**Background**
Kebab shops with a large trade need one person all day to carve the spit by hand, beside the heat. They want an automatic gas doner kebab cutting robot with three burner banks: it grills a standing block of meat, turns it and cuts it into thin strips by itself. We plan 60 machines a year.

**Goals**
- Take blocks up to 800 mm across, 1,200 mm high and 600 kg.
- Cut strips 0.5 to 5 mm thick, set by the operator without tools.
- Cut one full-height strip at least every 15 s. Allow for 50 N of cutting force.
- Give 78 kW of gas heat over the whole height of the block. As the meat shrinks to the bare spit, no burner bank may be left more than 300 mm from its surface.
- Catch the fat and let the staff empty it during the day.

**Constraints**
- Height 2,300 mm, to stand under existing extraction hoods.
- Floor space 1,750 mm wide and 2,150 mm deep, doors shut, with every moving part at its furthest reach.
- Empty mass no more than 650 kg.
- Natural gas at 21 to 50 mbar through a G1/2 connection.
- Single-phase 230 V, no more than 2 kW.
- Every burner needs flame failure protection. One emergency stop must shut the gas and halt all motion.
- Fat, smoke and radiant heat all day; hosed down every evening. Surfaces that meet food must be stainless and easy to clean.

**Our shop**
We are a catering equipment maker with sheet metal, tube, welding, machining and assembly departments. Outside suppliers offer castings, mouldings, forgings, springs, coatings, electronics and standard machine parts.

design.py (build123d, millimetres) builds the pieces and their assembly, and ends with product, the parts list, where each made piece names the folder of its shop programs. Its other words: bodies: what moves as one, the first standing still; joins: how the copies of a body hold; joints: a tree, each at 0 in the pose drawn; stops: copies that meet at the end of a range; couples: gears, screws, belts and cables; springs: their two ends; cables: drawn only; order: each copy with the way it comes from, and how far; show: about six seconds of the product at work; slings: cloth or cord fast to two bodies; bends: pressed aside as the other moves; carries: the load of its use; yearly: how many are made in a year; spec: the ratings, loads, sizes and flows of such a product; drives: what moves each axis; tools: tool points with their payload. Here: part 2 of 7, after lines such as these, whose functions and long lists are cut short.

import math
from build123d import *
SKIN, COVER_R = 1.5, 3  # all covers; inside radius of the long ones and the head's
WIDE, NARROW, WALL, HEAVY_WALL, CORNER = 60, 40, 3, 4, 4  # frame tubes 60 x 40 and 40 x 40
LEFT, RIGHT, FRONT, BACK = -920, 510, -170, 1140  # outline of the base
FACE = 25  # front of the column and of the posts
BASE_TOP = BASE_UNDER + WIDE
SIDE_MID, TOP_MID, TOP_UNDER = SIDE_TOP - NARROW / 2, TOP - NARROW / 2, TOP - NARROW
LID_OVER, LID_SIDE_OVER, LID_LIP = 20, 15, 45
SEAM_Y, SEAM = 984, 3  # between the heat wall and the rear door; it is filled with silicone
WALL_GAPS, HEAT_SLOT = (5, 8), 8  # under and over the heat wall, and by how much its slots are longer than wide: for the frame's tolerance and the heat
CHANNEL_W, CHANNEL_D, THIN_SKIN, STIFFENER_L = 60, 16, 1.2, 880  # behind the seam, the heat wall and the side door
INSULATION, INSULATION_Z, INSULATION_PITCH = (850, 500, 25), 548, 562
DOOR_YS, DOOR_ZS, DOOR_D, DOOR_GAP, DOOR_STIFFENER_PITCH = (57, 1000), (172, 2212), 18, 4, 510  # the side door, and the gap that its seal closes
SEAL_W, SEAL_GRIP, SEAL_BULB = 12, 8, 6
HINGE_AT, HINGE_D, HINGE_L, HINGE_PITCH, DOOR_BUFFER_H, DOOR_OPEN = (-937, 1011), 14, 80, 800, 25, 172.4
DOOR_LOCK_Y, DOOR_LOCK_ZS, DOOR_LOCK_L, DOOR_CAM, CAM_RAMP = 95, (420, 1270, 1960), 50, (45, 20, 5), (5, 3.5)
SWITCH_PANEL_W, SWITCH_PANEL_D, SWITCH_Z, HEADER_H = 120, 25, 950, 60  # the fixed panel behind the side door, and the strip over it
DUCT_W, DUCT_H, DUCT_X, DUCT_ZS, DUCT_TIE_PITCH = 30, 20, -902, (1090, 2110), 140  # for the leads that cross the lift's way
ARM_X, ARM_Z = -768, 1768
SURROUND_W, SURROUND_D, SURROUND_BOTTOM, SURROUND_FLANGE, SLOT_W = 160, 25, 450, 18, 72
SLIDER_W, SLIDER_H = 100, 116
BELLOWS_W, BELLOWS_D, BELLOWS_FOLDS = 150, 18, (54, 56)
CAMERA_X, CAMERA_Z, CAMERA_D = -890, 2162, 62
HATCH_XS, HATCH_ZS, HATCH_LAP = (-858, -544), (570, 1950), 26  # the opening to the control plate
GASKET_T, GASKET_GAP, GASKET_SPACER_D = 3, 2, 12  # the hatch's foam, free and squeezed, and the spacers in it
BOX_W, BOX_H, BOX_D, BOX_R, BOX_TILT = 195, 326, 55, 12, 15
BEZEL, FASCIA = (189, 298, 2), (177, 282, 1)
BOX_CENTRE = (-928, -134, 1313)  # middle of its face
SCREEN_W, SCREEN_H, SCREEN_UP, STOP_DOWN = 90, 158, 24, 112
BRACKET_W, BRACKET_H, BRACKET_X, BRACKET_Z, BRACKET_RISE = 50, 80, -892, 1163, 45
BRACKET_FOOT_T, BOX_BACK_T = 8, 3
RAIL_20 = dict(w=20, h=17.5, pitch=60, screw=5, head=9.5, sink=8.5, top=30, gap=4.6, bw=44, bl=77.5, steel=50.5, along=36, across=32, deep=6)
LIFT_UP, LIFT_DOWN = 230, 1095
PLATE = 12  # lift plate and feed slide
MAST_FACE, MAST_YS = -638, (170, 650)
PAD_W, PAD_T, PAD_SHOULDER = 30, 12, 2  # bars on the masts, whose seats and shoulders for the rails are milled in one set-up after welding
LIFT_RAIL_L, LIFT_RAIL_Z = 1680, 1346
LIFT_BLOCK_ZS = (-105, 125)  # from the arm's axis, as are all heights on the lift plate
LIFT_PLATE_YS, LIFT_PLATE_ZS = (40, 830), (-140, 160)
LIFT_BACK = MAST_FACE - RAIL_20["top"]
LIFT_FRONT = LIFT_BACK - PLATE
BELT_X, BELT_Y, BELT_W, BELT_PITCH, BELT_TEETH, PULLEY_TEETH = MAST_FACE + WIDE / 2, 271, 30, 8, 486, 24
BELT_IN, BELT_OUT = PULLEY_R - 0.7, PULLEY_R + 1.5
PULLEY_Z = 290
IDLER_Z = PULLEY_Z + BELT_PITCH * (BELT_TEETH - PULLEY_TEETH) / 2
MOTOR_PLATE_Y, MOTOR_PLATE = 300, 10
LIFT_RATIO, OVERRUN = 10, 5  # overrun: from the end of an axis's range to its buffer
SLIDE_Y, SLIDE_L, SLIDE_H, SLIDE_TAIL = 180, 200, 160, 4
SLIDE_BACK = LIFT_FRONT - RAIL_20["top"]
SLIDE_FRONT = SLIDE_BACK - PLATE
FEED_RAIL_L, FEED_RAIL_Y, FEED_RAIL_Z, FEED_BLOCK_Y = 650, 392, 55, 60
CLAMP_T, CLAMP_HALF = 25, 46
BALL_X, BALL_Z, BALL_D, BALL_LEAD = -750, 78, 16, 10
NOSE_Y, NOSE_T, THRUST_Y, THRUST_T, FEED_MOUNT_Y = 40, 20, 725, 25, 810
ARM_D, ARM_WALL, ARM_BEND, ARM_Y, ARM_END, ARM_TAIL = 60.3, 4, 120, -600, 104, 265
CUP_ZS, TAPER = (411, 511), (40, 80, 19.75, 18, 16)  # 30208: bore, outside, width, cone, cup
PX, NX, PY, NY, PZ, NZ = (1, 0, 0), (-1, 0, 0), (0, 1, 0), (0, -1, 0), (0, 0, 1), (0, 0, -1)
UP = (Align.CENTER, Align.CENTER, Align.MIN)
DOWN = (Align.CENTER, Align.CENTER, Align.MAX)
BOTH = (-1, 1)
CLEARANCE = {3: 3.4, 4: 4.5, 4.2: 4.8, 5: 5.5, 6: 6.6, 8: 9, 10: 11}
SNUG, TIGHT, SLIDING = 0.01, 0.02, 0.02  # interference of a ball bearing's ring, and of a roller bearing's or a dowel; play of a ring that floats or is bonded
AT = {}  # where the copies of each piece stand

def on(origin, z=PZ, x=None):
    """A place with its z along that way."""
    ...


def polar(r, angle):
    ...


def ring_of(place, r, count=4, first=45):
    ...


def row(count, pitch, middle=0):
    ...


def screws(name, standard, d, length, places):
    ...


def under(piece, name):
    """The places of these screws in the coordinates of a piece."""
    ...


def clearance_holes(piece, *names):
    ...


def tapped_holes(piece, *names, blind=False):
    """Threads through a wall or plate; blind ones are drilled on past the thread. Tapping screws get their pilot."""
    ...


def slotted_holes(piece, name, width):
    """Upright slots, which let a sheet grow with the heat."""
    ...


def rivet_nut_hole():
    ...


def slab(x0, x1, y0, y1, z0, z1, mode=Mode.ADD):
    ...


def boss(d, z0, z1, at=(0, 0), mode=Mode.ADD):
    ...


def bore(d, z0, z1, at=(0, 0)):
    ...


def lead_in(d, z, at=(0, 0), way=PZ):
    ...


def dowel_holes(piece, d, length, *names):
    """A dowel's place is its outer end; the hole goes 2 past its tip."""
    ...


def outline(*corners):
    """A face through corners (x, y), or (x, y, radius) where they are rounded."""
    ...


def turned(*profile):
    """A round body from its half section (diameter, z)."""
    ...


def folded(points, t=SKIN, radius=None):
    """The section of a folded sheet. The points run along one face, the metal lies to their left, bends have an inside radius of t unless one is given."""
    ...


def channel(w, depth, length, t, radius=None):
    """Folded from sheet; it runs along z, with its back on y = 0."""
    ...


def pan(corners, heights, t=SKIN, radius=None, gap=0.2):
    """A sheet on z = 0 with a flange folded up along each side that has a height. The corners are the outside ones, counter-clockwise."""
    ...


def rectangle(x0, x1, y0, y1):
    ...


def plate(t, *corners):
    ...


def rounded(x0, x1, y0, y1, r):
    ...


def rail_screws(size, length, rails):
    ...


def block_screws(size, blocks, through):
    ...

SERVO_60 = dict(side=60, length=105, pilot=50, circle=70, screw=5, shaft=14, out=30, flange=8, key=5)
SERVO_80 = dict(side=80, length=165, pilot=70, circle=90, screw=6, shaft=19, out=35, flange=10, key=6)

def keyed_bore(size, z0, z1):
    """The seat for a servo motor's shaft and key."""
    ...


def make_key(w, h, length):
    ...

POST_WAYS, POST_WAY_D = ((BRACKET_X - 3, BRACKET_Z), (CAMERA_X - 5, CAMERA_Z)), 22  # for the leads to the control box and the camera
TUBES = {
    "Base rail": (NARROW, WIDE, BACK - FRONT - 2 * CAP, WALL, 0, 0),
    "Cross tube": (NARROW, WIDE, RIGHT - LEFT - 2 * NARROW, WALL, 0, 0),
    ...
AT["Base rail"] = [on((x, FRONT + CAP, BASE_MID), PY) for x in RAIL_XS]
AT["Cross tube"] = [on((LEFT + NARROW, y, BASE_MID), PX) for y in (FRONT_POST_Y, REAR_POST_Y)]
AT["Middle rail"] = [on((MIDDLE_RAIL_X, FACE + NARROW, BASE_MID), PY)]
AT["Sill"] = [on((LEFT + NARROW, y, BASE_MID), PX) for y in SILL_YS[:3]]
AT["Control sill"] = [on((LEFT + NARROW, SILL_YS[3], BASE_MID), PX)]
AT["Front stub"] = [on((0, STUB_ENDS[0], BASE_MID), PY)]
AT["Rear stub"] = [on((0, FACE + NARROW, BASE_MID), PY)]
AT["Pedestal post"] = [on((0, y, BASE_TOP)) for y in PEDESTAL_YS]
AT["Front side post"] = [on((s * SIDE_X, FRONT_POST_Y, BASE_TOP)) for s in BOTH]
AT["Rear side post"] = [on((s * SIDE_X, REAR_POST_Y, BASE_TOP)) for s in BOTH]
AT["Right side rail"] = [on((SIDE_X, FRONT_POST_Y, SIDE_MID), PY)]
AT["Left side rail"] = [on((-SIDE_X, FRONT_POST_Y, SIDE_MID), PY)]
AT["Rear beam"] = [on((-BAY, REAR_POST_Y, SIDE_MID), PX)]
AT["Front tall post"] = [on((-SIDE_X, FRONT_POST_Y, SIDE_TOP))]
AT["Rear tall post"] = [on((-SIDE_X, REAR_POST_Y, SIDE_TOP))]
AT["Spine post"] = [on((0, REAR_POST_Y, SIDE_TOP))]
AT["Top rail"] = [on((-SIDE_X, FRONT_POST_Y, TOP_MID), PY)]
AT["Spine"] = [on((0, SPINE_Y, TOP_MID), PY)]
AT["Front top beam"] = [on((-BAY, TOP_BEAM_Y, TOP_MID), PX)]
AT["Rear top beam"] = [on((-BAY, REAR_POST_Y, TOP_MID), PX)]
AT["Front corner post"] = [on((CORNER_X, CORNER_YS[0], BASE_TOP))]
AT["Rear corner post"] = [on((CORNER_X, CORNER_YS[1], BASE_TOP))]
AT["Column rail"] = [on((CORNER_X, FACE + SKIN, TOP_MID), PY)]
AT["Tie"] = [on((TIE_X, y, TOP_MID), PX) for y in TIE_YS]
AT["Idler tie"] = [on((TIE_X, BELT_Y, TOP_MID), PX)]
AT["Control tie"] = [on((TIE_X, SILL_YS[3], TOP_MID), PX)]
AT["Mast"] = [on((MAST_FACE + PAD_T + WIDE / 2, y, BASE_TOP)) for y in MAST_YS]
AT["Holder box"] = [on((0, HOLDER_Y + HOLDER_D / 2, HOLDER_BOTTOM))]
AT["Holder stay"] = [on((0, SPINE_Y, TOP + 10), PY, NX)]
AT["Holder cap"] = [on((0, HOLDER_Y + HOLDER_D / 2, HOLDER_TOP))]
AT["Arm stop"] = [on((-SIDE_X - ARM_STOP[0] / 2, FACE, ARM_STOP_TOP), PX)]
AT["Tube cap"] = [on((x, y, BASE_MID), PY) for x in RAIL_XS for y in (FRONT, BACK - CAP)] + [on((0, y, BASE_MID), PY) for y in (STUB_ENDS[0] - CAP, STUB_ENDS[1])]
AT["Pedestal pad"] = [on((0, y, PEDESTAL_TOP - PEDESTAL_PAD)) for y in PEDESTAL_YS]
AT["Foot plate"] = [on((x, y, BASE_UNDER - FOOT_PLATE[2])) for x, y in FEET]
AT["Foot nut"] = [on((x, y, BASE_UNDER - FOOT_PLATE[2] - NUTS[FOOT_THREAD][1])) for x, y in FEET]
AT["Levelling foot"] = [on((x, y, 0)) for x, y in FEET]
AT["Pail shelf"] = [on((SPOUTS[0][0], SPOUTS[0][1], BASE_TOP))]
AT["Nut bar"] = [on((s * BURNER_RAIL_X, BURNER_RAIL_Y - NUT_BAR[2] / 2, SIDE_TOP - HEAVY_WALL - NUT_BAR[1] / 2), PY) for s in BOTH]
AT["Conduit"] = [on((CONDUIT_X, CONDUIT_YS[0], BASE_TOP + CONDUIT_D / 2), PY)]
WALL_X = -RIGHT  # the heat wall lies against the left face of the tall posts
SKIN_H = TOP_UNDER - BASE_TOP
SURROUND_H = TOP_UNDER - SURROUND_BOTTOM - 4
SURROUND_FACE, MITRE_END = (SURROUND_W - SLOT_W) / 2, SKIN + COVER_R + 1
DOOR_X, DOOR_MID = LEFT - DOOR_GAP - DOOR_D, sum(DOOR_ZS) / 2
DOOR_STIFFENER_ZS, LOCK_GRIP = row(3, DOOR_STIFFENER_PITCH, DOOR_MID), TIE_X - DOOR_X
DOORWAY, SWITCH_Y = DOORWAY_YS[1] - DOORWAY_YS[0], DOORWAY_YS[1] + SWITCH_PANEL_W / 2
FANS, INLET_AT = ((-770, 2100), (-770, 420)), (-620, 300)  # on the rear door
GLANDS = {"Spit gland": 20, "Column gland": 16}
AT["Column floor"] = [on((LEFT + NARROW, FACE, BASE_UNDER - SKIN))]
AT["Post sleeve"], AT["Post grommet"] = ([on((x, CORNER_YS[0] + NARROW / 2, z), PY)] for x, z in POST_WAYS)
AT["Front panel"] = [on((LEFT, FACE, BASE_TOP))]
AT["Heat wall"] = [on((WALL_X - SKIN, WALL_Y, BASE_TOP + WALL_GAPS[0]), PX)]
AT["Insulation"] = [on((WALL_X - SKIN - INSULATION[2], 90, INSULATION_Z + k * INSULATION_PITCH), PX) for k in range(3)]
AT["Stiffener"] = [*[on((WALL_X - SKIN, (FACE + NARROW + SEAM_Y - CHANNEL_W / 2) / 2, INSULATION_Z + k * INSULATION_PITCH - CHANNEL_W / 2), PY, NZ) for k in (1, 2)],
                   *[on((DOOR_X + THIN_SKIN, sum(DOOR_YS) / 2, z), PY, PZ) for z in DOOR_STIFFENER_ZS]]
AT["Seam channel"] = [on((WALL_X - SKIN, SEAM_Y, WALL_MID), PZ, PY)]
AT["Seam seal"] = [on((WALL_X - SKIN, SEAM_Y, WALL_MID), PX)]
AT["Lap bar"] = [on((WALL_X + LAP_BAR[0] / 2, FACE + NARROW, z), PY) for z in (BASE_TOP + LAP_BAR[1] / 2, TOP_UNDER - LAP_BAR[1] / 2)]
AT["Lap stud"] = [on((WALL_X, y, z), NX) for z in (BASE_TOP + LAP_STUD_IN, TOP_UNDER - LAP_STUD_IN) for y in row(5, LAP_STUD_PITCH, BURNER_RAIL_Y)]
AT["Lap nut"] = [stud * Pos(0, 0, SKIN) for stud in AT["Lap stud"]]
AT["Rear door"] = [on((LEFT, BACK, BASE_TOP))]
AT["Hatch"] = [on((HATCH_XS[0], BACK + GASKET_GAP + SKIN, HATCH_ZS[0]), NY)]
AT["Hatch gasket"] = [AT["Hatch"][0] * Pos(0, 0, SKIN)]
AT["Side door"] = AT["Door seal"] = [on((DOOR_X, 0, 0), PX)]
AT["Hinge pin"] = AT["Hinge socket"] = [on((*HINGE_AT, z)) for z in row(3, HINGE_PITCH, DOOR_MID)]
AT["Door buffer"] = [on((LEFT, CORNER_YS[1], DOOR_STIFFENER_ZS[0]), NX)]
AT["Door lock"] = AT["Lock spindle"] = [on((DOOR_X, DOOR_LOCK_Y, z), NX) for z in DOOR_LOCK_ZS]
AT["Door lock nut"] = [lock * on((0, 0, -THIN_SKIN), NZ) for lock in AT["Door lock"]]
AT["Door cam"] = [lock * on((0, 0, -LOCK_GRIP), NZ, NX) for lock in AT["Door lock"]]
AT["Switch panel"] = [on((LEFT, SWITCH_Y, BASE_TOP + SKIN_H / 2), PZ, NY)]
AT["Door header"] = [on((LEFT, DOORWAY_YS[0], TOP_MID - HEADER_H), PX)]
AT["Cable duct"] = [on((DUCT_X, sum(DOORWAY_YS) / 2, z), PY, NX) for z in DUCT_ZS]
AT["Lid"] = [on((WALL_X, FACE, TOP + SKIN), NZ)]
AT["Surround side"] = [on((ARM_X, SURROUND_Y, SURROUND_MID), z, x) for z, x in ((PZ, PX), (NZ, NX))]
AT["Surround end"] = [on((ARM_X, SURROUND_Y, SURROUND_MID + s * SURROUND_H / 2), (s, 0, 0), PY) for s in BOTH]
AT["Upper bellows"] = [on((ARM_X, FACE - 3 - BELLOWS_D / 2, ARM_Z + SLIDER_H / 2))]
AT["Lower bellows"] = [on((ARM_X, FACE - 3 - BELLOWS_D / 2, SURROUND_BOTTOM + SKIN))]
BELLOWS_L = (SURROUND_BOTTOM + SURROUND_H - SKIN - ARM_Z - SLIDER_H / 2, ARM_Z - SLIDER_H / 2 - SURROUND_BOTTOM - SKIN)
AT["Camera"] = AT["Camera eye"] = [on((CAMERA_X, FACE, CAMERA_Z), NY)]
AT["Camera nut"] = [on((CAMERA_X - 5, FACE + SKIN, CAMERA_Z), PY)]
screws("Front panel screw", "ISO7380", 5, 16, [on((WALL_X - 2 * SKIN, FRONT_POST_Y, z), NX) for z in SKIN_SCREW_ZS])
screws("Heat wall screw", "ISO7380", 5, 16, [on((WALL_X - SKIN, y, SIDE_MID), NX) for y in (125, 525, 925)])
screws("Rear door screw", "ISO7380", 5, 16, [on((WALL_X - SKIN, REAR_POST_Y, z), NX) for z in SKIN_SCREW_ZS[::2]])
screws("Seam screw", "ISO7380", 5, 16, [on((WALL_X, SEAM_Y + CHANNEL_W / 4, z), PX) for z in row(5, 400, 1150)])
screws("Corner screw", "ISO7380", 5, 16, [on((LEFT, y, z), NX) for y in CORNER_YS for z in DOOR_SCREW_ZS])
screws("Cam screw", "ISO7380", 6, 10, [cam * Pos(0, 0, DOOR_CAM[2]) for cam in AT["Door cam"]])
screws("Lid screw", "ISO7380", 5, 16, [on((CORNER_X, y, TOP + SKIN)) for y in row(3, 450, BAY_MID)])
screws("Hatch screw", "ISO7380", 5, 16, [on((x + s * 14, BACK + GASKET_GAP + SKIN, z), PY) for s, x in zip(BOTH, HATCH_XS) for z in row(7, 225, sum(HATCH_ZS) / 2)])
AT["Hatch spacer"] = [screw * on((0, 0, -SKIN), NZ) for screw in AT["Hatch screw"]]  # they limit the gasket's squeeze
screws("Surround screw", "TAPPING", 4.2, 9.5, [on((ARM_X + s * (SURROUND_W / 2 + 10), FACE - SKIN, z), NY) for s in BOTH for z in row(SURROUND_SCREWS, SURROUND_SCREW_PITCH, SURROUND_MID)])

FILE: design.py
def make_insulation():
    w, h, t = INSULATION
    return plate(t, *rectangle(0, w, 0, h))


def make_rear_door():
    w = WALL_X - LEFT
    with BuildPart() as door:
        extrude(folded([(w, SEAM_Y + SEAM / 2 - BACK), (w, 0), (0, 0), (0, -NARROW)], radius=COVER_R), SKIN_H, dir=PZ)
        slab(w - 2 * COVER_R, w + 1, SEAM_Y - BACK, 1, SKIN_H - WALL_GAPS[1], SKIN_H, Mode.SUBTRACT)  # its return passes under the tie
        for fitting, d in (("Mains inlet", 32), *GLANDS.items()):
            with under("Rear door", fitting):
                Cylinder(d / 2 + 0.2, 10, mode=Mode.SUBTRACT)
        with BuildSketch(*[Plane(on((x - LEFT, 1, z - BASE_TOP), NY)) for x, z in FANS]):  # the lower fan blows in, the upper one out
            for z in row(11, 10):
                with Locations((0, z)):
                    SlotOverall(2 * math.sqrt(57**2 - z**2), 6)
        extrude(amount=5, mode=Mode.SUBTRACT)
        extrude(Plane.XZ * outline(*rounded(*[x - LEFT for x in HATCH_XS], *[z - BASE_TOP for z in HATCH_ZS], 10)), 5, both=True, mode=Mode.SUBTRACT)
        with under("Rear door", "Hatch screw"), Locations((0, 0, -SKIN - GASKET_GAP)):
            rivet_nut_hole()
        tapped_holes("Rear door", "Hood screw")
        with under("Rear door", "Door buffer"):
            Cylinder(CLEARANCE[5] / 2, 10, mode=Mode.SUBTRACT)
        slotted_holes("Rear door", "Seam screw", CLEARANCE[5] + 1)
        clearance_holes("Rear door", "Rear door screw", "Corner screw", "Fan screw")
    return door.part


def make_hatch():
    (x0, x1), (z0, z1) = HATCH_XS, HATCH_ZS
    with BuildPart() as hatch:
        add(plate(SKIN, *rounded(-HATCH_LAP, x1 - x0 + HATCH_LAP, -HATCH_LAP, z1 - z0 + HATCH_LAP, 6)))
        clearance_holes("Hatch", "Hatch screw")
    return hatch.part


def make_hatch_gasket():
    w, h = HATCH_XS[1] - HATCH_XS[0], HATCH_ZS[1] - HATCH_ZS[0]
    with BuildPart() as gasket:
        add(plate(GASKET_T, *rounded(1 - HATCH_LAP, w + HATCH_LAP - 1, 1 - HATCH_LAP, h + HATCH_LAP - 1, 5)))
        slab(-1, w + 1, -1, h + 1, 0, GASKET_T, Mode.SUBTRACT)
        with under("Hatch gasket", "Hatch screw"):
            Cylinder(GASKET_SPACER_D / 2 + 0.25, 20, mode=Mode.SUBTRACT)
    return gasket.part


def make_side_door():
    """A pan with welded corners; it hangs on three hinges, and three locks draw it onto its seal."""
    with BuildPart() as door:
        add(pan(rectangle(*DOOR_YS, *DOOR_ZS), (DOOR_D,) * 4, THIN_SKIN, COVER_R))
        with under("Side door", "Door lock"):
            Cylinder(11.15, 10, mode=Mode.SUBTRACT)
    return door.part


def make_door_seal():
    """It grips the door's edge; its bulb is drawn free, and the shut door squeezes it by a third."""
    (y0, y1), (z0, z1), t = DOOR_YS, DOOR_ZS, THIN_SKIN
    with BuildPart() as seal:
        for w, high, mode in ((SEAL_W, SEAL_GRIP + SEAL_BULB, Mode.ADD), (t, SEAL_GRIP, Mode.SUBTRACT)):
            with BuildSketch(Plane.XY.offset(DOOR_D - SEAL_GRIP)), Locations(((y0 + y1) / 2, DOOR_MID)):
                Rectangle(y1 - y0 - t + w, z1 - z0 - t + w)
                Rectangle(y1 - y0 - t - w, z1 - z0 - t - w, mode=Mode.SUBTRACT)
            extrude(amount=high, mode=mode)
    return seal.part


def make_hinge_pin():
    half = HINGE_L / 2
    with BuildPart() as hinge:
        add(turned((0, -half), (8, -half), (HINGE_D, 6 - half), (HINGE_D, 0), (8, 0), (8, 23), (6, 25), (0, 25)))
        slab(0, LEFT - HINGE_AT[0], -2, 2, 8 - half, -2)
    return hinge.part


def make_hinge_socket():
    half = HINGE_L / 2
    with BuildPart() as hinge:
        add(turned((0, 0), (HINGE_D, 0), (HINGE_D, half - 6), (8, half), (0, half)))
        slab(-2, 3, DOOR_YS[1] - HINGE_AT[1], 0, 2, half - 6)
        bore(8.1, 0, 27)
    return hinge.part


def make_door_lock():
    return turned((12.1, -DOOR_LOCK_L), (22, -DOOR_LOCK_L), (22, 0), (28, 0), (28, 4), (26, 5), (16.1, 5), (16.1, 0), (12.1, 0))


def make_lock_spindle():
    """An 8 mm square key turns it."""
    end = 0.2 - LOCK_GRIP - DOOR_CAM[2]
    with BuildPart() as spindle:
        add(turned((0, 4), (16, 4), (16, 0), (12, 0), (12, -LOCK_GRIP), (0, -LOCK_GRIP)))
        slab(-4, 4, -4, 4, end, -LOCK_GRIP)
        slab(-4, 4, -4, 4, -4, 4, Mode.SUBTRACT)
        bore(6, end, end + 13)
    return spindle.part


def make_door_cam():
    """Its ramped edges lead it in behind the corner post, and draw the door onto its seal."""
    reach, w, t = DOOR_CAM
    with BuildPart() as cam:
        add(plate(t, *rounded(-w / 2, reach, -w / 2, w / 2, 6)))
        face = cam.faces().sort_by(Axis.Z)[0]
        chamfer(face.edges(), *CAM_RAMP, reference=face)
        slab(-4.05, 4.05, -4.05, 4.05, 0, t, Mode.SUBTRACT)
    return cam.part


def make_switch_panel():
    with BuildPart() as panel:
        add(channel(SWITCH_PANEL_W, SWITCH_PANEL_D, SKIN_H, SKIN, COVER_R))
        with under("Switch panel", "Main switch"):
            Cylinder(11.15, 10, mode=Mode.SUBTRACT)
    return panel.part


def make_door_header():
    return plate(SKIN, *rectangle(0, DOORWAY, 0, HEADER_H))


def make_cable_duct():
    """The leads are laid in from above, and tied down through the holes."""
    with BuildPart() as duct:
        add(channel(DUCT_W, DUCT_H, DOORWAY, THIN_SKIN))
        with Locations(on((0, 0, 0), PY)), GridLocations(DUCT_W / 2, DUCT_TIE_PITCH, 2, 6):
            Cylinder(2, 10, mode=Mode.SUBTRACT)
    return duct.part


def make_lid():
    with BuildPart() as lid:
        add(pan(rectangle(LEFT - LID_SIDE_OVER - WALL_X, 0, FACE - BACK - LID_SIDE_OVER, LID_OVER + 5), (LID_LIP, 0, LID_LIP, LID_LIP)))
        clearance_holes("Lid", "Lid screw")
    return lid.part


def make_surround_side():
    half, inner, end = SURROUND_W / 2, SLOT_W / 2, SURROUND_H / 2
    with BuildPart() as side:
        section = folded([(inner, 0), (half, 0), (half, SURROUND_D - SKIN), (half + SURROUND_FLANGE, SURROUND_D - SKIN)], radius=COVER_R)
        extrude(section, end - SKIN - COVER_R, both=True)
        for s in BOTH:  # the mitres
            extrude(Plane.XZ * outline((inner, s * (end - SURROUND_FACE)), (half - MITRE_END, s * (end - MITRE_END)), (half - MITRE_END, s * end), (inner, s * end)), 3, both=True, mode=Mode.SUBTRACT)
        clearance_holes("Surround side", "Surround screw")
    return side.part


def make_surround_end():
    half = SURROUND_W / 2 - MITRE_END - 0.2
    with BuildPart() as end:
        extrude(folded([(SURROUND_D, 0), (0, 0), (0, -SURROUND_FACE)], radius=COVER_R), half, both=True)
        for s in BOTH:
            extrude(Plane.YZ * outline((-MITRE_END, s * half), (-SURROUND_FACE, s * (SLOT_W / 2 - 0.2)), (-SURROUND_FACE, s * half)), 3, both=True, mode=Mode.SUBTRACT)
    return end.part


def make_bellows(k):
    length, folds, half = BELLOWS_L[k], BELLOWS_FOLDS[k], BELLOWS_D / 2
    step = (length - 2) / folds / 2
    front = [(half - 1.2 if n % 2 == 0 else -half, 1 + n * step) for n in range(2 * folds + 1)]
    back = [(y + 1.2, z) for y, z in front]
    with BuildPart() as bellows:
        extrude(Plane.YZ * outline((half, 0), (-half, 0), (-half, 1), *front, (-half, length - 1), (-half, length), (half, length), *reversed(back)), BELLOWS_W / 2, both=True)
    return bellows.part


def make_camera():
    with BuildPart() as camera:
        add(turned((0, 0), (CAMERA_D - 16, 0), (CAMERA_D - 16, 6), (CAMERA_D, 14), (CAMERA_D, 30), (CAMERA_D - 8, 40), (CAMERA_D - 20, 44), (CAMERA_D - 20, 30), (0, 30)))
        boss(12, -12, 0, (-5, 0))
    return camera.part


def make_camera_eye():
    d = CAMERA_D - 20
    return turned((0, 30), (d, 30), (d, 44), (d - 8, 49), (20, 51), (18, 46), (0, 46))


def make_panel_nut(d, flats, high):
    with BuildPart() as nut:
        with BuildSketch():
            RegularPolygon(flats / 2, 6, major_radius=False)
            Circle(d / 2, mode=Mode.SUBTRACT)
        extrude(amount=high)
    return nut.part


# ---------------------------------------------------------------- control box
PANEL = on(BOX_CENTRE, NY) * Rot(-BOX_TILT, 0, 0)  # x to the right, y up its face, z toward the operator
BRACKET = on((BRACKET_X, FACE - BRACKET_FOOT_T, BRACKET_Z + BRACKET_FOOT_T), (0, *polar(1, 180 - BRACKET_RISE)))
BOX_BACK = Plane(PANEL * Pos(0, 0, -BOX_D))
BRACKET_L = round((BOX_BACK.origin - BRACKET.position).dot(BOX_BACK.z_dir) / Plane(BRACKET).z_dir.dot(BOX_BACK.z_dir), 2)
TUBES["Panel bracket"] = (BRACKET_W, BRACKET_H, BRACKET_L, 2, BRACKET_RISE, BRACKET_RISE - BOX_TILT)
AT["Panel bracket"] = [BRACKET]
AT["Bracket foot"] = [on((BRACKET_X, FACE, BRACKET.position.Z), NY)]
AT["Control box"] = [PANEL * Rot(180, 0, 0)]
AT["Box back"] = [PANEL * Pos(0, 0, -BOX_D)]
AT["Bezel"], AT["Fascia"] = [PANEL], [PANEL * Pos(0, 0, BEZEL[2])]
AT["Touch panel"] = AT["Touch screen"] = [PANEL * Pos(0, SCREEN_UP, -SKIN)]
AT["Emergency stop"] = AT["Stop button"] = [PANEL * Pos(0, -STOP_DOWN, BEZEL[2] + FASCIA[2])]
AT["Reset button"] = [PANEL * on((-BOX_W / 2, -STOP_DOWN, -27), NX)]  # from here the blade and the arm are in full view
AT["Stop nut"] = [PANEL * Pos(0, -STOP_DOWN, -SKIN - 6)]
PANEL_STUDS, PANEL_FLANGE = [(i * (SCREEN_W / 2 + 9), j * (SCREEN_H / 2 + 9)) for i in BOTH for j in BOTH], 4
AT["Panel stud"] = [AT["Touch panel"][0] * on((*at, 0), NZ) for at in PANEL_STUDS]
AT["Panel nut"] = [stud * Pos(0, 0, PANEL_FLANGE) for stud in AT["Panel stud"]]
screws("Bracket screw", "ISO4762", 8, 16, [on((POST_WAYS[0][0], FACE + SKIN + WALL, BRACKET.position.Z + s * 34), PY) for s in BOTH])
screws("Box screw", "ISO7380", 3, 6, [PANEL * on((x, s * BOX_H / 2, 13 - BOX_D), (0, s, 0)) for s in BOTH for x in (-65, 65)])


def make_control_box():
    """Its face runs round into the top and the bottom; the sides close them."""
    w, h = BOX_W / 2, BOX_H / 2
    side = outline((-h, 0, BOX_R), (h, 0, BOX_R), (h, BOX_D), (-h, BOX_D)) & outline(*rectangle(-h, h, 2.5 * SKIN, BOX_D))
    with BuildPart() as box:
        extrude(Plane.YZ * folded([(-h, BOX_D), (-h, 0), (h, 0), (h, BOX_D)], radius=BOX_R - SKIN), w - 2 * SKIN, both=True)
        extrude(Plane.XZ * folded([(-w, 3 * SKIN), (-w, 0), (w, 0), (w, 3 * SKIN)]), h - BOX_R - SKIN, both=True)
        for s in BOTH:
            extrude(Plane.YZ.offset(s * w) * side, SKIN, dir=(-s, 0, 0))
            slab(SKIN + 0.2 - w, w - SKIN - 0.2, s * h, s * (h - SKIN), BOX_R + 1, BOX_D)
        extrude(Pos(0, -SCREEN_UP) * outline(*rounded(-SCREEN_W / 2, SCREEN_W / 2, -SCREEN_H / 2, SCREEN_H / 2, 1)), 2, dir=PZ, mode=Mode.SUBTRACT)
        bore(22.3, 0, SKIN, (0, STOP_DOWN))
        with under("Control box", "Reset button"):
            Cylinder(11.15, 10, mode=Mode.SUBTRACT)
        clearance_holes("Control box", "Box screw")
    return box.part


def make_box_back():
    w, h = BOX_W / 2 - SKIN - 0.5, BOX_H / 2 - SKIN
    with BuildPart() as back:
        add(pan(rectangle(-w, w, -h, h), (22, 0, 22, 0), BOX_BACK_T))
        with Locations((AT["Box back"][0].inverse() * BRACKET * Pos(0, 0, BRACKET_L)).position):
            Cylinder(17, 10, mode=Mode.SUBTRACT)
        tapped_holes("Box back", "Box screw")
    return back.part


def make_bracket_foot():
    half = math.ceil(BRACKET_H / 2 / math.cos(math.radians(BRACKET_RISE)))
    with BuildPart() as foot:
        add(plate(BRACKET_FOOT_T, *rounded(-BRACKET_W / 2, BRACKET_W / 2, -half, half, CORNER)))
        bore(POST_WAY_D, 0, BRACKET_FOOT_T, (POST_WAYS[0][0] - BRACKET_X, -BRACKET_FOOT_T))
        tapped_holes("Bracket foot", "Bracket screw")
    return foot.part


def make_panel_face(w, h, t):
    """The raised bezel, and the fascia on it."""
    with BuildPart() as face:
        add(plate(t, *rounded(-w / 2, w / 2, -h / 2, h / 2, 6)))
        extrude(Pos(0, SCREEN_UP) * outline(*rounded(-SCREEN_W / 2, SCREEN_W / 2, -SCREEN_H / 2, SCREEN_H / 2, 1)), t, dir=PZ, mode=Mode.SUBTRACT)
        bore(22.3, 0, t, (0, -STOP_DOWN))
    return face.part


def make_touch_panel():
    with BuildPart() as panel:
        for rim, depth in ((15, PANEL_FLANGE), (2, 26)):
            slab(-SCREEN_W / 2 - rim, SCREEN_W / 2 + rim, -SCREEN_H / 2 - rim, SCREEN_H / 2 + rim, -depth, 0)
        with Locations(*PANEL_STUDS):
            CounterBoreHole(CLEARANCE[4] / 2, 3, 1.2)
    return panel.part


def make_touch_screen():
    return plate(SKIN + BEZEL[2] + FASCIA[2], *rounded(0.4 - SCREEN_W / 2, SCREEN_W / 2 - 0.4, 0.4 - SCREEN_H / 2, SCREEN_H / 2 - 0.4, 1))


def make_switch_body(collar):
    """A 22 mm panel switch: collar, threaded neck and contact blocks."""
    with BuildPart() as body:
        add(turned((0, -12), (22, -12), (22, 0), (collar, 0), (collar, 2), (29.5, 2.5), (29.5, 11), (0, 11)))
        slab(-8, 8, -7, 7, -44, -12)
    return body.part


def make_stop_button():
    return turned((0, 11), (24, 11), (24, 26), (40, 28), (40, 35), (34, 38), (0, 39))


# ---------------------------------------------------------------- lift
REDUCER_Y = MOTOR_PLATE_Y + MOTOR_PLATE
REDUCER_L, REDUCER_CIRCLE, REDUCER_PILOT, REDUCER_SHAFT = 115, 70, 60, 20
PULLEY_W, TENSION_X = 38, 15
IDLER_YOKE_BAR, IDLER_YOKE_T, IDLER_YOKE_W, IDLER_YOKE_UP, IDLER_YOKE_DOWN = 60, 4, 62, 74, 20
OUTPUT_END = REDUCER_Y - BELT_Y + PULLEY_W / 2 - 2
BELT_END_TEETH = 9  # the belt is open: both its ends lie in the clamp with so many teeth, and it is tensioned to 1,050 N a strand
BELT_CLAMP_Z, BELT_CLAMP = 20, (60, 2 * BELT_END_TEETH * BELT_PITCH, MAST_FACE - LIFT_BACK)
LUG_T, BUFFER_H, SWITCH_BACK, WASHER_T = 12, 20, 4, 1  # a switch's face lies behind its buffer's, and trips before the buffer is met
LUG_ZS = (ARM_Z - LIFT_DOWN + LIFT_PLATE_ZS[0] - OVERRUN - BUFFER_H - 3, ARM_Z + LIFT_UP + LIFT_PLATE_ZS[1] + OVERRUN + BUFFER_H + 4)
AT["Lift rail"] = AT["Rail pad"] = [on((MAST_FACE, y, LIFT_RAIL_Z), NX, PZ) for y in MAST_YS]
AT["Lift block"] = [on((MAST_FACE, y, ARM_Z + z), NX, PZ) for y in MAST_YS for z in LIFT_BLOCK_ZS]
AT["Lift plate"] = [on((LIFT_FRONT, 0, ARM_Z), PX)]
AT["Lift motor plate"] = [on((BELT_X, REDUCER_Y, PULLEY_Z), NY)]
AT["Lift reducer"] = AT["Lift reducer output"] = AT["Lift reducer input"] = AT["Lift motor plate"]
AT["Lift motor"] = AT["Lift motor shaft"] = [on((BELT_X, REDUCER_Y + REDUCER_L, PULLEY_Z), NY)]
AT["Drive pulley"] = [on((BELT_X, BELT_Y, PULLEY_Z), NY)]
AT["Pulley key"] = [on((BELT_X, BELT_Y + 2, PULLEY_Z + REDUCER_SHAFT / 2 - 3.5), PZ, PY)]
AT["Idler pulley"] = AT["Idler axle"] = AT["Idler yoke"] = [on((BELT_X, BELT_Y, IDLER_Z), NY)]
AT["Idler bearing inner"] = AT["Idler bearing outer"] = [AT["Idler pulley"][0] * Pos(0, 0, z) for z in (-PULLEY_W / 2, PULLEY_W / 2 - 9)]
AT["Idler spacer"] = [AT["Idler pulley"][0] * Pos(0, 0, z) for z in (IDLER_YOKE_T - IDLER_YOKE_W / 2, PULLEY_W / 2)]
AT["Idler sleeve"] = [AT["Idler pulley"][0] * Pos(0, 0, 9 - PULLEY_W / 2)]
AT["Pulley washer"] = [AT["Drive pulley"][0] * Pos(0, 0, PULLEY_W / 2), AT["Idler pulley"][0] * Pos(0, 0, IDLER_YOKE_W / 2)]
AT["Lift belt"] = AT["Drive pulley"]
AT["Belt block"] = [on((LIFT_BACK, BELT_Y, ARM_Z + BELT_CLAMP_Z), PX)]
AT["Belt clamp"] = [on((MAST_FACE + 0.1, BELT_Y, ARM_Z + BELT_CLAMP_Z), PX)]
AT["Buffer lug"] = [on((MAST_FACE, MAST_YS[0], LUG_ZS[0])), on((MAST_FACE, MAST_YS[0], LUG_ZS[1]), NZ)]
AT["Lift buffer"] = [lug * Pos(-RAIL_20["top"] - PLATE / 2, 0, 0) for lug in AT["Buffer lug"]]
AT["Lift limit switch"] = [lug * Pos(-RAIL_20["top"] - PLATE / 2, 32, BUFFER_H - SWITCH_BACK) for lug in AT["Buffer lug"]]
AT["Limit switch nut"] = [switch * on((0, 0, SWITCH_BACK - BUFFER_H - LUG_T), NZ) for switch in AT["Lift limit switch"]]
AT["Tension nut"] = [on((BELT_X + s * TENSION_X, BELT_Y, TOP_UNDER), NZ) for s in BOTH]
AT["Idler nut"] = [on((BELT_X + s * TENSION_X, BELT_Y, IDLER_Z + IDLER_YOKE_UP - IDLER_YOKE_T), NZ) for s in BOTH]
AT["Lift block washer"] = block_screws(RAIL_20, AT["Lift block"], PLATE)
screws("Lift rail screw", "ISO4762", 5, 20, rail_screws(RAIL_20, LIFT_RAIL_L, AT["Lift rail"]))
screws("Lift block screw", "ISO4762", 5, 18, block_screws(RAIL_20, AT["Lift block"], PLATE + WASHER_T))
screws("Lift reducer screw", "ISO4762", 6, 20, ring_of(AT["Lift motor plate"][0] * Pos(0, 0, MOTOR_PLATE), REDUCER_CIRCLE / 2))
screws("Lift motor screw", "ISO4762", 6, 20, ring_of(AT["Lift motor"][0] * on((0, 0, -SERVO_80["flange"]), NZ), SERVO_80["circle"] / 2))
screws("Pulley screw", "ISO4762", 6, 16, [washer * Pos(0, 0, 3) for washer in AT["Pulley washer"]])
screws("Tension screw", "ISO4762", 8, 35, [on((BELT_X + s * TENSION_X, BELT_Y, TOP_UNDER + WALL)) for s in BOTH])
screws("Belt clamp screw", "ISO4762", 5, 45, [AT["Belt clamp"][0] * Pos(i * 22, j * 28, 8) for i in BOTH for j in BOTH])


def make_rail_pad():
    half = LIFT_RAIL_L / 2
    with BuildPart() as pad:
        slab(-half, half, -PAD_W / 2, PAD_W / 2, -PAD_T, 0)
        slab(-half, half, RAIL_20["w"] / 2, PAD_W / 2, 0, PAD_SHOULDER)
        tapped_holes("Rail pad", "Lift rail screw")
    return pad.part


def make_lift_plate():
    (y0, y1), (z0, z1) = LIFT_PLATE_YS, LIFT_PLATE_ZS
    with BuildPart() as lift_plate:
        add(plate(PLATE, *rounded(y0, y1, z0, z1, 8)))
        for window in (rounded(330, 590, -30, 30, 15), rounded(330, 590, 85, 135, 15), rounded(330, 590, -120, -85, 15)):
            extrude(outline(*window), PLATE, dir=PZ, mode=Mode.SUBTRACT)
        clearance_holes("Lift plate", "Lift block screw", "Feed bracket screw")
        tapped_holes("Lift plate", "Feed rail screw", "Belt clamp screw", "Shelf screw")
        dowel_holes("Lift plate", DOWEL_HOLE, DOWEL_L, "Feed dowel", "Rail dowel")
        dowel_holes("Lift plate", DOWEL_SEAT, DOWEL_L, "Feed diamond pin")
    return lift_plate.part


def make_lift_motor_plate():
    with BuildPart() as mount:
        add(plate(MOTOR_PLATE, (-60, BASE_TOP - PULLEY_Z), (60, BASE_TOP - PULLEY_Z), (60, 55, 15), (-60, 55, 15)))
        Hole(REDUCER_PILOT / 2 + 0.15)
        slab(-15, 15, 0, 60, 0, MOTOR_PLATE, Mode.SUBTRACT)  # the reducer's shaft drops in here
        clearance_holes("Lift motor plate", "Lift reducer screw")
    return mount.part


def make_lift_reducer():
    half = SERVO_80["side"] / 2
    with BuildPart() as reducer:
        boss(80, -REDUCER_L, 0)
        boss(REDUCER_PILOT, 0, 3)
        extrude(Pos(0, 0, -REDUCER_L) * outline(*rounded(-half, half, -half, half, 4)), 30, dir=PZ)
        bore(SERVO_80["pilot"] + 0.05, -REDUCER_L, 4 - REDUCER_L)
        bore(33.2, -REDUCER_L, -25)
        bore(40, 15.9 - REDUCER_L, -25)
        bore(REDUCER_SHAFT + 5.1, -25, 3)
        for k in range(4):
            bore(6, -14, 0, polar(REDUCER_CIRCLE / 2, 45 + 90 * k))
            bore(6, -REDUCER_L, 14 - REDUCER_L, polar(SERVO_80["circle"] / 2, 45 + 90 * k))
    return reducer.part


def make_lift_reducer_output():
    with BuildPart() as output:
        add(turned((0, -60), (39, -60), (39, -25.1), (REDUCER_SHAFT + 5, -25.1), (REDUCER_SHAFT + 5, REDUCER_Y - BELT_Y - PULLEY_W / 2), (REDUCER_SHAFT, REDUCER_Y - BELT_Y - PULLEY_W / 2), (REDUCER_SHAFT, OUTPUT_END), (0, OUTPUT_END)))
        bore(6, OUTPUT_END - 16, OUTPUT_END)
        with under("Lift reducer output", "Pulley key"):
            add(make_key(6, 6, 28), mode=Mode.SUBTRACT)
    return output.part


def make_lift_reducer_input():
    with BuildPart() as sun:
        boss(33, 6 - REDUCER_L, -60.5)
        boss(39, 16 - REDUCER_L, -60.2)
        keyed_bore(SERVO_80, 6 - REDUCER_L, 36 - REDUCER_L)
    return sun.part


def toothed_pulley():
    with BuildPart() as pulley:
        with BuildSketch():
            Circle(BELT_IN)
            with PolarLocations(BELT_IN - 0.8, PULLEY_TEETH):
                Circle(2.6, mode=Mode.SUBTRACT)
        extrude(amount=PULLEY_W / 2, both=True)
        for s in BOTH:
            boss(2 * BELT_OUT + 3, s * (PULLEY_W / 2 - 2), s * PULLEY_W / 2)
    return pulley.part


def make_drive_pulley():
    with BuildPart() as pulley:
        add(toothed_pulley())
        bore(REDUCER_SHAFT, -PULLEY_W / 2, PULLEY_W / 2)
        slab(-3, 3, 0, REDUCER_SHAFT / 2 + 2.8, -PULLEY_W / 2, PULLEY_W / 2, Mode.SUBTRACT)
    return pulley.part


def make_idler_pulley():
    with BuildPart() as pulley:
        add(toothed_pulley())
        bore(28, -PULLEY_W / 2, PULLEY_W / 2)
        for s in BOTH:
            bore(32 - TIGHT, s * (PULLEY_W / 2 - 9), s * PULLEY_W / 2)  # N7, since the outer rings turn under the belt's pull
    return pulley.part


def make_lift_belt():
    """The belt between its back and the land of its teeth."""
    with BuildPart() as belt:
        with BuildSketch():
            with Locations((0, (IDLER_Z - PULLEY_Z) / 2)):
                SlotCenterToCenter(IDLER_Z - PULLEY_Z, 2 * BELT_OUT, rotation=90)
                SlotCenterToCenter(IDLER_Z - PULLEY_Z, 2 * BELT_IN, rotation=90, mode=Mode.SUBTRACT)
        extrude(amount=BELT_W / 2, both=True)
    return belt.part

def make_idler_yoke():
    half = IDLER_YOKE_W / 2
    with BuildPart() as yoke:
        extrude(Plane.YZ * folded([(-IDLER_YOKE_DOWN, -half), (IDLER_YOKE_UP, -half), (IDLER_YOKE_UP, half), (-IDLER_YOKE_DOWN, half)], IDLER_YOKE_T), IDLER_YOKE_BAR / 2, both=True)
        bore(15.3, -half, half)
        clearance_holes("Idler yoke", "Tension screw")
    return yoke.part


def make_idler_axle():
    half = IDLER_YOKE_W / 2
    return turned((0, -half - 4), (19, -half - 4), (20, -half - 3.5), (20, -half), (14.99, -half), (14.99, half - 1), (13.99, half - 0.5), (6, half - 0.5), (6, half - 15), (5, half - 15), (5, half - 18), (0, half - 18))


def make_belt_block():
    w, h, t = BELT_CLAMP
    with BuildPart() as block:
        add(plate(t, *rounded(-w / 2, w / 2, -h / 2, h / 2, 3)))
        slab(-BELT_W / 2 - 1, BELT_W / 2 + 1, -h, h, BELT_X - BELT_OUT - LIFT_BACK, t, Mode.SUBTRACT)
        clearance_holes("Belt block", "Belt clamp screw")
    return block.part


def make_belt_clamp():
    w, h, _ = BELT_CLAMP
    with BuildPart() as clamp:
        add(plate(8, *rounded(-w / 2, w / 2, -h / 2, h / 2, 3)))
        clearance_holes("Belt clamp", "Belt clamp screw")
    return clamp.part


def make_buffer_lug():
    x = -RAIL_20["top"] - PLATE / 2
    with BuildPart() as lug:
        extrude(outline((PAD_T, -16), (PAD_T, 16), (x + 16, 48, 5), (x - 18, 48, 5), (x - 18, -16, 5)), LUG_T, dir=NZ)
        bore(6, -LUG_T, 0, (x, 0))
        bore(12, -LUG_T, 0, (x, 32))
    return lug.part


# ---------------------------------------------------------------- feed
THRUST_SEAT = 19.7  # less than its two bearings at their narrowest (ISO 492), so that the cover grips them
BALL_SHOULDER = THRUST_Y + THRUST_T - THRUST_SEAT
BALL_THREAD = round(BALL_SHOULDER - NOSE_Y - NOSE_T)
CLAMP_YS = (SLIDE_Y - FEED_BLOCK_Y, SLIDE_Y + FEED_BLOCK_Y)
BALL = (BALL_X - ARM_X, BALL_Z)  # the ball screw, seen from the arm's axis
BRACKET_FOOT = LIFT_FRONT - ARM_X
# Past the feed's range the slide trips a switch and meets the buffer after 1, and the stop screw after 4; the blade is then still 4.6 from the bare spit.
FEED_BUFFER, FEED_LIMIT, FEED_STOP, STOP_NUT_H, LIMIT_OUT = (52, 50), (52, 27), (52, 72), 4, 9
CLAMP_BORE, ARM_WAY, WIPER_D, WIPER_T = ARM_D + 0.3, ARM_D + 3.7, 70, 7  # for tube to EN ISO 1127, class D4; only the wiper touches the arm where it leaves the column
BRACKET_YS = (NOSE_Y + NOSE_T / 2 + 1, THRUST_Y + THRUST_T / 2, FEED_MOUNT_Y + PLATE / 2)
DOWEL_D, DOWEL_L, RAIL_DOWEL_OUT = 6, 20, 4  # they line the three brackets and the two clamps up with the upper rail, which lies against two of them
DOWEL_HOLE, DOWEL_SEAT = DOWEL_D - TIGHT, DOWEL_D + SLIDING
DIAMOND_D, DIAMOND_LAND = 5.96, 1.5  # the second pin of each pair has a diamond head, which takes up 0.12 either way in the holes' distance
BRACKET_PIN_ZS, CLAMP_PIN_Z = ((-25, 70), (28, 75), (69, 86)), 38
SLIDER_T = NOSE_Y - FACE + 3 + BELLOWS_D + 1
NUT_ANGLES, COUPLING_SCREW_ZS = (45, 135, 225, 315), (7, 33)
AT["Feed rail"] = [on((LIFT_FRONT, FEED_RAIL_Y, ARM_Z + s * FEED_RAIL_Z), NX) for s in BOTH]
AT["Feed block"] = [on((LIFT_FRONT, y, ARM_Z + s * FEED_RAIL_Z), NX) for s in BOTH for y in CLAMP_YS]
AT["Feed slide"] = [on((SLIDE_FRONT, SLIDE_Y, ARM_Z), PX)]
AT["Front clamp"], AT["Rear clamp"] = ([on((ARM_X, y + CLAMP_T / 2, ARM_Z), NY)] for y in CLAMP_YS)
AT["Nose plate"] = [on((ARM_X, NOSE_Y + NOSE_T, ARM_Z), NY)]
AT["Thrust block"] = [on((ARM_X, THRUST_Y + THRUST_T, ARM_Z), NY)]
AT["Feed motor plate"] = [on((ARM_X, FEED_MOUNT_Y + PLATE, ARM_Z), NY)]
AT["Slot slider"] = [on((ARM_X, NOSE_Y, ARM_Z), NY)]
AT["Ball screw"] = [on((BALL_X, BALL_SHOULDER, ARM_Z + BALL_Z), NY)]
AT["Ball nut"] = [on((BALL_X, CLAMP_YS[1] - CLAMP_T / 2, ARM_Z + BALL_Z), PY, PZ)]
AT["Thrust bearing inner"] = AT["Thrust bearing outer"] = [AT["Ball screw"][0] * Pos(0, 0, z) for z in (-10, -20)]
AT["Nose bearing inner"] = AT["Nose bearing outer"] = [AT["Ball screw"][0] * Pos(0, 0, BALL_THREAD)]
AT["Nose clip"] = [AT["Ball screw"][0] * Pos(0, 0, BALL_THREAD + 8)]
AT["Thrust cover"] = [AT["Ball screw"][0] * Pos(0, 0, -24)]
AT["Screw lock nut"] = [AT["Ball screw"][0] * Pos(0, 0, -34)]
AT["Feed coupling"] = [AT["Ball screw"][0] * on((0, 0, -78), PZ, NX)]
AT["Feed motor"] = AT["Feed motor shaft"] = [on((BALL_X, FEED_MOUNT_Y + PLATE, ARM_Z + BALL_Z), NY, NX)]
AT["Feed buffer"] = [on((ARM_X + FEED_BUFFER[0], y, ARM_Z + FEED_BUFFER[1]), way) for y, way in ((NOSE_Y + NOSE_T, PY), (THRUST_Y, NY))]
AT["Feed home switch"] = [on((ARM_X + FEED_BUFFER[0], NOSE_Y + NOSE_T + 12, ARM_Z - 20), PY)]
AT["Home switch nut"] = [on((ARM_X + FEED_BUFFER[0], NOSE_Y + NOSE_T, ARM_Z - 20), PY)]
AT["Feed limit switch"] = [on((ARM_X + FEED_LIMIT[0], THRUST_Y - LIMIT_OUT, ARM_Z + FEED_LIMIT[1]), NY)]
AT["Feed limit nut"], AT["Feed stop nut"] = ([on((ARM_X + x, THRUST_Y, ARM_Z + z), NY)] for x, z in (FEED_LIMIT, FEED_STOP))
AT["Arm wiper"] = [AT["Slot slider"][0] * Pos(0, 0, SLIDER_T - WIPER_T)]
AT["Feed diamond pin"], AT["Feed dowel"] = ([on((LIFT_BACK, y, ARM_Z + z), NX) for y, z in zip(BRACKET_YS, zs)] for zs in zip(*BRACKET_PIN_ZS))
AT["Rail dowel"] = [on((LIFT_FRONT - RAIL_DOWEL_OUT + DOWEL_L, y, ARM_Z + FEED_RAIL_Z + (RAIL_20["w"] + DOWEL_D) / 2), NX) for y in row(2, 600, FEED_RAIL_Y)]
AT["Clamp diamond pin"], AT["Clamp dowel"] = ([on((SLIDE_BACK, y, ARM_Z + s * CLAMP_PIN_Z), NX) for y in CLAMP_YS] for s in BOTH)
AT["Feed block washer"] = block_screws(RAIL_20, AT["Feed block"], PLATE)
screws("Feed rail screw", "ISO4762", 5, 20, rail_screws(RAIL_20, FEED_RAIL_L, AT["Feed rail"]))
screws("Feed block screw", "ISO4762", 5, 18, block_screws(RAIL_20, AT["Feed block"], PLATE + WASHER_T))
screws("Clamp foot screw", "ISO4762", 8, 25, [on((SLIDE_BACK, y, ARM_Z + s * 24), PX) for y in CLAMP_YS for s in BOTH])
screws("Clamp screw", "ISO4762", 8, 50, [on((ARM_X - 40, y, ARM_Z + 26)) for y in CLAMP_YS])
screws("Arm key screw", "ISO4762", 8, 20, [on((ARM_X, CLAMP_YS[0], ARM_Z - CLAMP_HALF), NZ)])
screws("Feed bracket screw", "ISO4762", 6, 25, [on((LIFT_BACK, y, ARM_Z + z), PX) for y, zs in zip(BRACKET_YS, ((-40, 20, 90), (50, 100), (55, 100))) for z in zs])
screws("Feed stop screw", "ISO4762", 8, 20, [AT["Feed stop nut"][0] * Pos(0, 0, STOP_NUT_H)])
screws("Ball nut screw", "ISO4762", 5, 20, ring_of(AT["Ball nut"][0] * on((0, 0, -10), NZ), 19))
screws("Thrust cover screw", "ISO4762", 4, 12, ring_of(AT["Thrust cover"][0] * Rot(180, 0, 0), 22))
screws("Feed motor screw", "ISO4762", 5, 20, ring_of(AT["Feed motor"][0] * on((0, 0, -SERVO_60["flange"]), NZ), SERVO_60["circle"] / 2))
screws("Coupling screw", "ISO4026", 4, 8, [AT["Feed coupling"][0] * on((0, -8 - seat, z), NY) for seat, z in zip((SERVO_60["shaft"] / 2, 4.5), COUPLING_SCREW_ZS)])
screws("Slider screw", "ISO4762", 5, 40, [AT["Slot slider"][0] * Pos(i * 26, j * 46, 30) for i in BOTH for j in BOTH])


def make_diamond_pin():
    """It is turned until its two lands lie across the line to the round dowel, and stays so in the plate by retaining compound."""
    r, land, waist = DIAMOND_D / 2, DIAMOND_LAND / 2, 0.4 * DOWEL_D
    with BuildPart() as pin:
        add(turned((0, 0), (DOWEL_D - 0.8, 0), (DOWEL_D, 0.4), (DOWEL_D, PLATE - 1), (DIAMOND_D, PLATE - 0.5), (DIAMOND_D, DOWEL_L - 0.4), (DIAMOND_D - 0.8, DOWEL_L), (0, DOWEL_L)))
        with BuildSketch(Plane.XY.offset(PLATE)):
            Circle(DOWEL_D)
            Polygon((r, -land), (r, land), (0, waist), (-r, land), (-r, -land), (0, -waist), align=None, mode=Mode.SUBTRACT)
        extrude(amount=DOWEL_L - PLATE, mode=Mode.SUBTRACT)
    return pin.part


def make_feed_slide():
    with BuildPart() as slide:
        add(plate(PLATE, *rounded(-SLIDE_L / 2, SLIDE_L / 2 + SLIDE_TAIL, -SLIDE_H / 2, SLIDE_H / 2, 4)))
        clearance_holes("Feed slide", "Feed block screw", "Clamp foot screw")
        dowel_holes("Feed slide", DOWEL_HOLE, DOWEL_L, "Clamp dowel")
        dowel_holes("Feed slide", DOWEL_SEAT, DOWEL_L, "Clamp diamond pin")
    return slide.part


def make_arm_clamp(name):
    """A slit clamp for the arm tube; the rear one also carries the ball nut."""
    foot, ear = SLIDE_FRONT - ARM_X, 26
    top = [(foot, BALL_Z + 26, 4), (BALL[0] - 27, BALL_Z + 26, 8), (BALL[0] - 27, CLAMP_HALF, 6)] if name == "Rear clamp" else [(foot, CLAMP_HALF, 2)]
    with BuildPart() as clamp:
        add(plate(CLAMP_T, (foot, -CLAMP_HALF, 2), *top, (-24, CLAMP_HALF, 8), (-30, ear, 6), (-51, ear, 3), (-51, -ear, 3), (-30, -ear, 6), (-24, -CLAMP_HALF, 8)))
        bore(CLAMP_BORE, 0, CLAMP_T)
        lead_in(CLAMP_BORE, CLAMP_T)
        dowel_holes(name, DOWEL_SEAT, DOWEL_L, "Clamp dowel", "Clamp diamond pin")
        tapped_holes(name, "Clamp foot screw", blind=True)
        with under(name, "Clamp screw"):
            Cylinder(4, 2 * ear, align=DOWN, mode=Mode.SUBTRACT)
            Cylinder(4.5, ear, align=DOWN, mode=Mode.SUBTRACT)
        slab(-60, 0, -3, 3, 0, CLAMP_T, Mode.SUBTRACT)
        if name == "Rear clamp":
            bore(28 + SLIDING, 0, CLAMP_T, BALL)
            lead_in(28 + SLIDING, CLAMP_T, BALL)
            tapped_holes(name, "Ball nut screw", blind=True)
        else:
            tapped_holes(name, "Arm key screw")
    return clamp.part


def make_nose_plate():
    with BuildPart() as nose:
        add(plate(NOSE_T, *rounded(-SLIDER_W / 2, BRACKET_FOOT, -SLIDER_H / 2, BALL_Z + 26, 4)))
        bore(ARM_WAY, 0, NOSE_T)
        bore(26 + SLIDING, 0, NOSE_T, BALL)
        lead_in(26 + SLIDING, 0, BALL, NZ)
        dowel_holes("Nose plate", DOWEL_SEAT, DOWEL_L, "Feed dowel", "Feed diamond pin")
        bore(4, 0, NOSE_T, FEED_BUFFER)
        bore(12, 0, NOSE_T, (FEED_BUFFER[0], -20))
        tapped_holes("Nose plate", "Feed bracket screw", "Slider screw", blind=True)
    return nose.part


def make_thrust_block():
    with BuildPart() as block:
        left, low = BALL[0] - 27, FEED_LIMIT[1] - 13
        add(plate(THRUST_T, (left, BALL_Z - 36, 4), (FEED_LIMIT[0] - 14, low, 4), (BRACKET_FOOT, low, 4), (BRACKET_FOOT, BALL_Z + 32, 4), (left, BALL_Z + 32, 4)))
        bore(32 + SLIDING, 0, THRUST_SEAT, BALL)
        lead_in(32 + SLIDING, 0, BALL, NZ)
        bore(12, 0, THRUST_T, FEED_LIMIT)
        dowel_holes("Thrust block", DOWEL_SEAT, DOWEL_L, "Feed dowel", "Feed diamond pin")
        bore(26, 0, THRUST_T, BALL)
        bore(4, THRUST_T - 12, THRUST_T, FEED_BUFFER)
        bore(3.3, THRUST_T - 14, THRUST_T, FEED_BUFFER)
        tapped_holes("Thrust block", "Feed bracket screw", "Thrust cover screw", "Feed stop screw", blind=True)
    return block.part


def make_thrust_cover():
    with BuildPart() as cover:
        add(plate(4, *rounded(-23, 23, -23, 23, 6)))
        Hole(13.5)
        clearance_holes("Thrust cover", "Thrust cover screw")
    return cover.part


def make_feed_motor_plate():
    with BuildPart() as mount:
        add(plate(PLATE, *rounded(BALL[0] - 34, BRACKET_FOOT, BALL_Z - 34, BALL_Z + 34, 4)))
        bore(SERVO_60["pilot"] + 0.03, 0, PLATE, BALL)
        lead_in(SERVO_60["pilot"] + 0.03, 0, BALL, NZ)
        dowel_holes("Feed motor plate", DOWEL_SEAT, DOWEL_L, "Feed dowel", "Feed diamond pin")
        tapped_holes("Feed motor plate", "Feed motor screw")
        tapped_holes("Feed motor plate", "Feed bracket screw", blind=True)
    return mount.part


def make_slot_slider():
    t = SLIDER_T
    with BuildPart() as slider:
        add(plate(t, *rounded(-SLIDER_W / 2, SLIDER_W / 2, -SLIDER_H / 2, SLIDER_H / 2, 3)))
        bore(ARM_WAY, 0, t)
        bore(WIPER_D - TIGHT, t - WIPER_T, t)
        lead_in(WIPER_D - TIGHT, t)
        clearance_holes("Slot slider", "Slider screw")
        with under("Slot slider", "Slider screw"):
            Cylinder(5, t, align=UP, mode=Mode.SUBTRACT)
    return slider.part


def make_arm_wiper():
    return turned((ARM_WAY, 0), (WIPER_D, 0), (WIPER_D, WIPER_T), (ARM_WAY + 2, WIPER_T), (ARM_WAY + 2, 4), (ARM_D + 1, WIPER_T), (ARM_D, WIPER_T - 1), (ARM_WAY, 2))


def make_ball_screw():
    top = BALL_THREAD
    with BuildPart() as screw:
        add(turned((0, -51), (9, -51), (10, -50.5), (10, -36), (12, -36), (12, 0), (BALL_D, 0), (BALL_D, top - 1), (BALL_D - 3, top),
                   (10 + SNUG, top), (10 + SNUG, top + 8), (8, top + 8), (8, top + 9.05), (10, top + 9.05), (10, top + 11.5), (9, top + 12), (0, top + 12)))
        slab(-5, 5, 4.5, 5, -51, -39, Mode.SUBTRACT)  # flat for the coupling's screw
    return screw.part


def make_ball_nut():
    with BuildPart() as nut:
        boss(48, -10, 0)
        slab(-24, 24, -20, 20, -10, 0, Mode.INTERSECT)
        boss(28, 0, 47)
        bore(BALL_D + 0.1, -10, 47)
        for angle in NUT_ANGLES:
            bore(5.5, -10, 0, polar(19, angle))
    return nut.part


def make_screw_lock_nut():
    return turned((12, 0), (19, 0), (19, 9), (17, 9), (17, 14), (12, 14))


def make_feed_coupling():
    with BuildPart() as coupling:
        add(turned((10, 0), (30, 0), (30, 14), (27, 14), (27, 26), (30, 26), (30, 40), (10, 40)))
        keyed_bore(SERVO_60, 0, 22)
        for z in COUPLING_SCREW_ZS:
            with Locations(on((0, 0, z), NY)):
                Cylinder(2, 15, align=UP, mode=Mode.SUBTRACT)
    return coupling.part


# ---------------------------------------------------------------- spit drive
HOUSING_FOOT_D, SPIGOT_D, SPIT_SHAFT_END, WORM_FLANGE = 130, 88, 28, 150
CONE_ZS = (CUP_ZS[0] - TAPER[2], CUP_ZS[1] + TAPER[2])
WORM_FACE = -135
SQUARE_PLAY, HUB_MOUTH, FOOT_TIP = 0.1, 44, 20  # the hub's funnel takes the foot's tip from 12 aside
HUB_SCREW_L = 45  # it clamps the hub to the shaft's square, from the rear
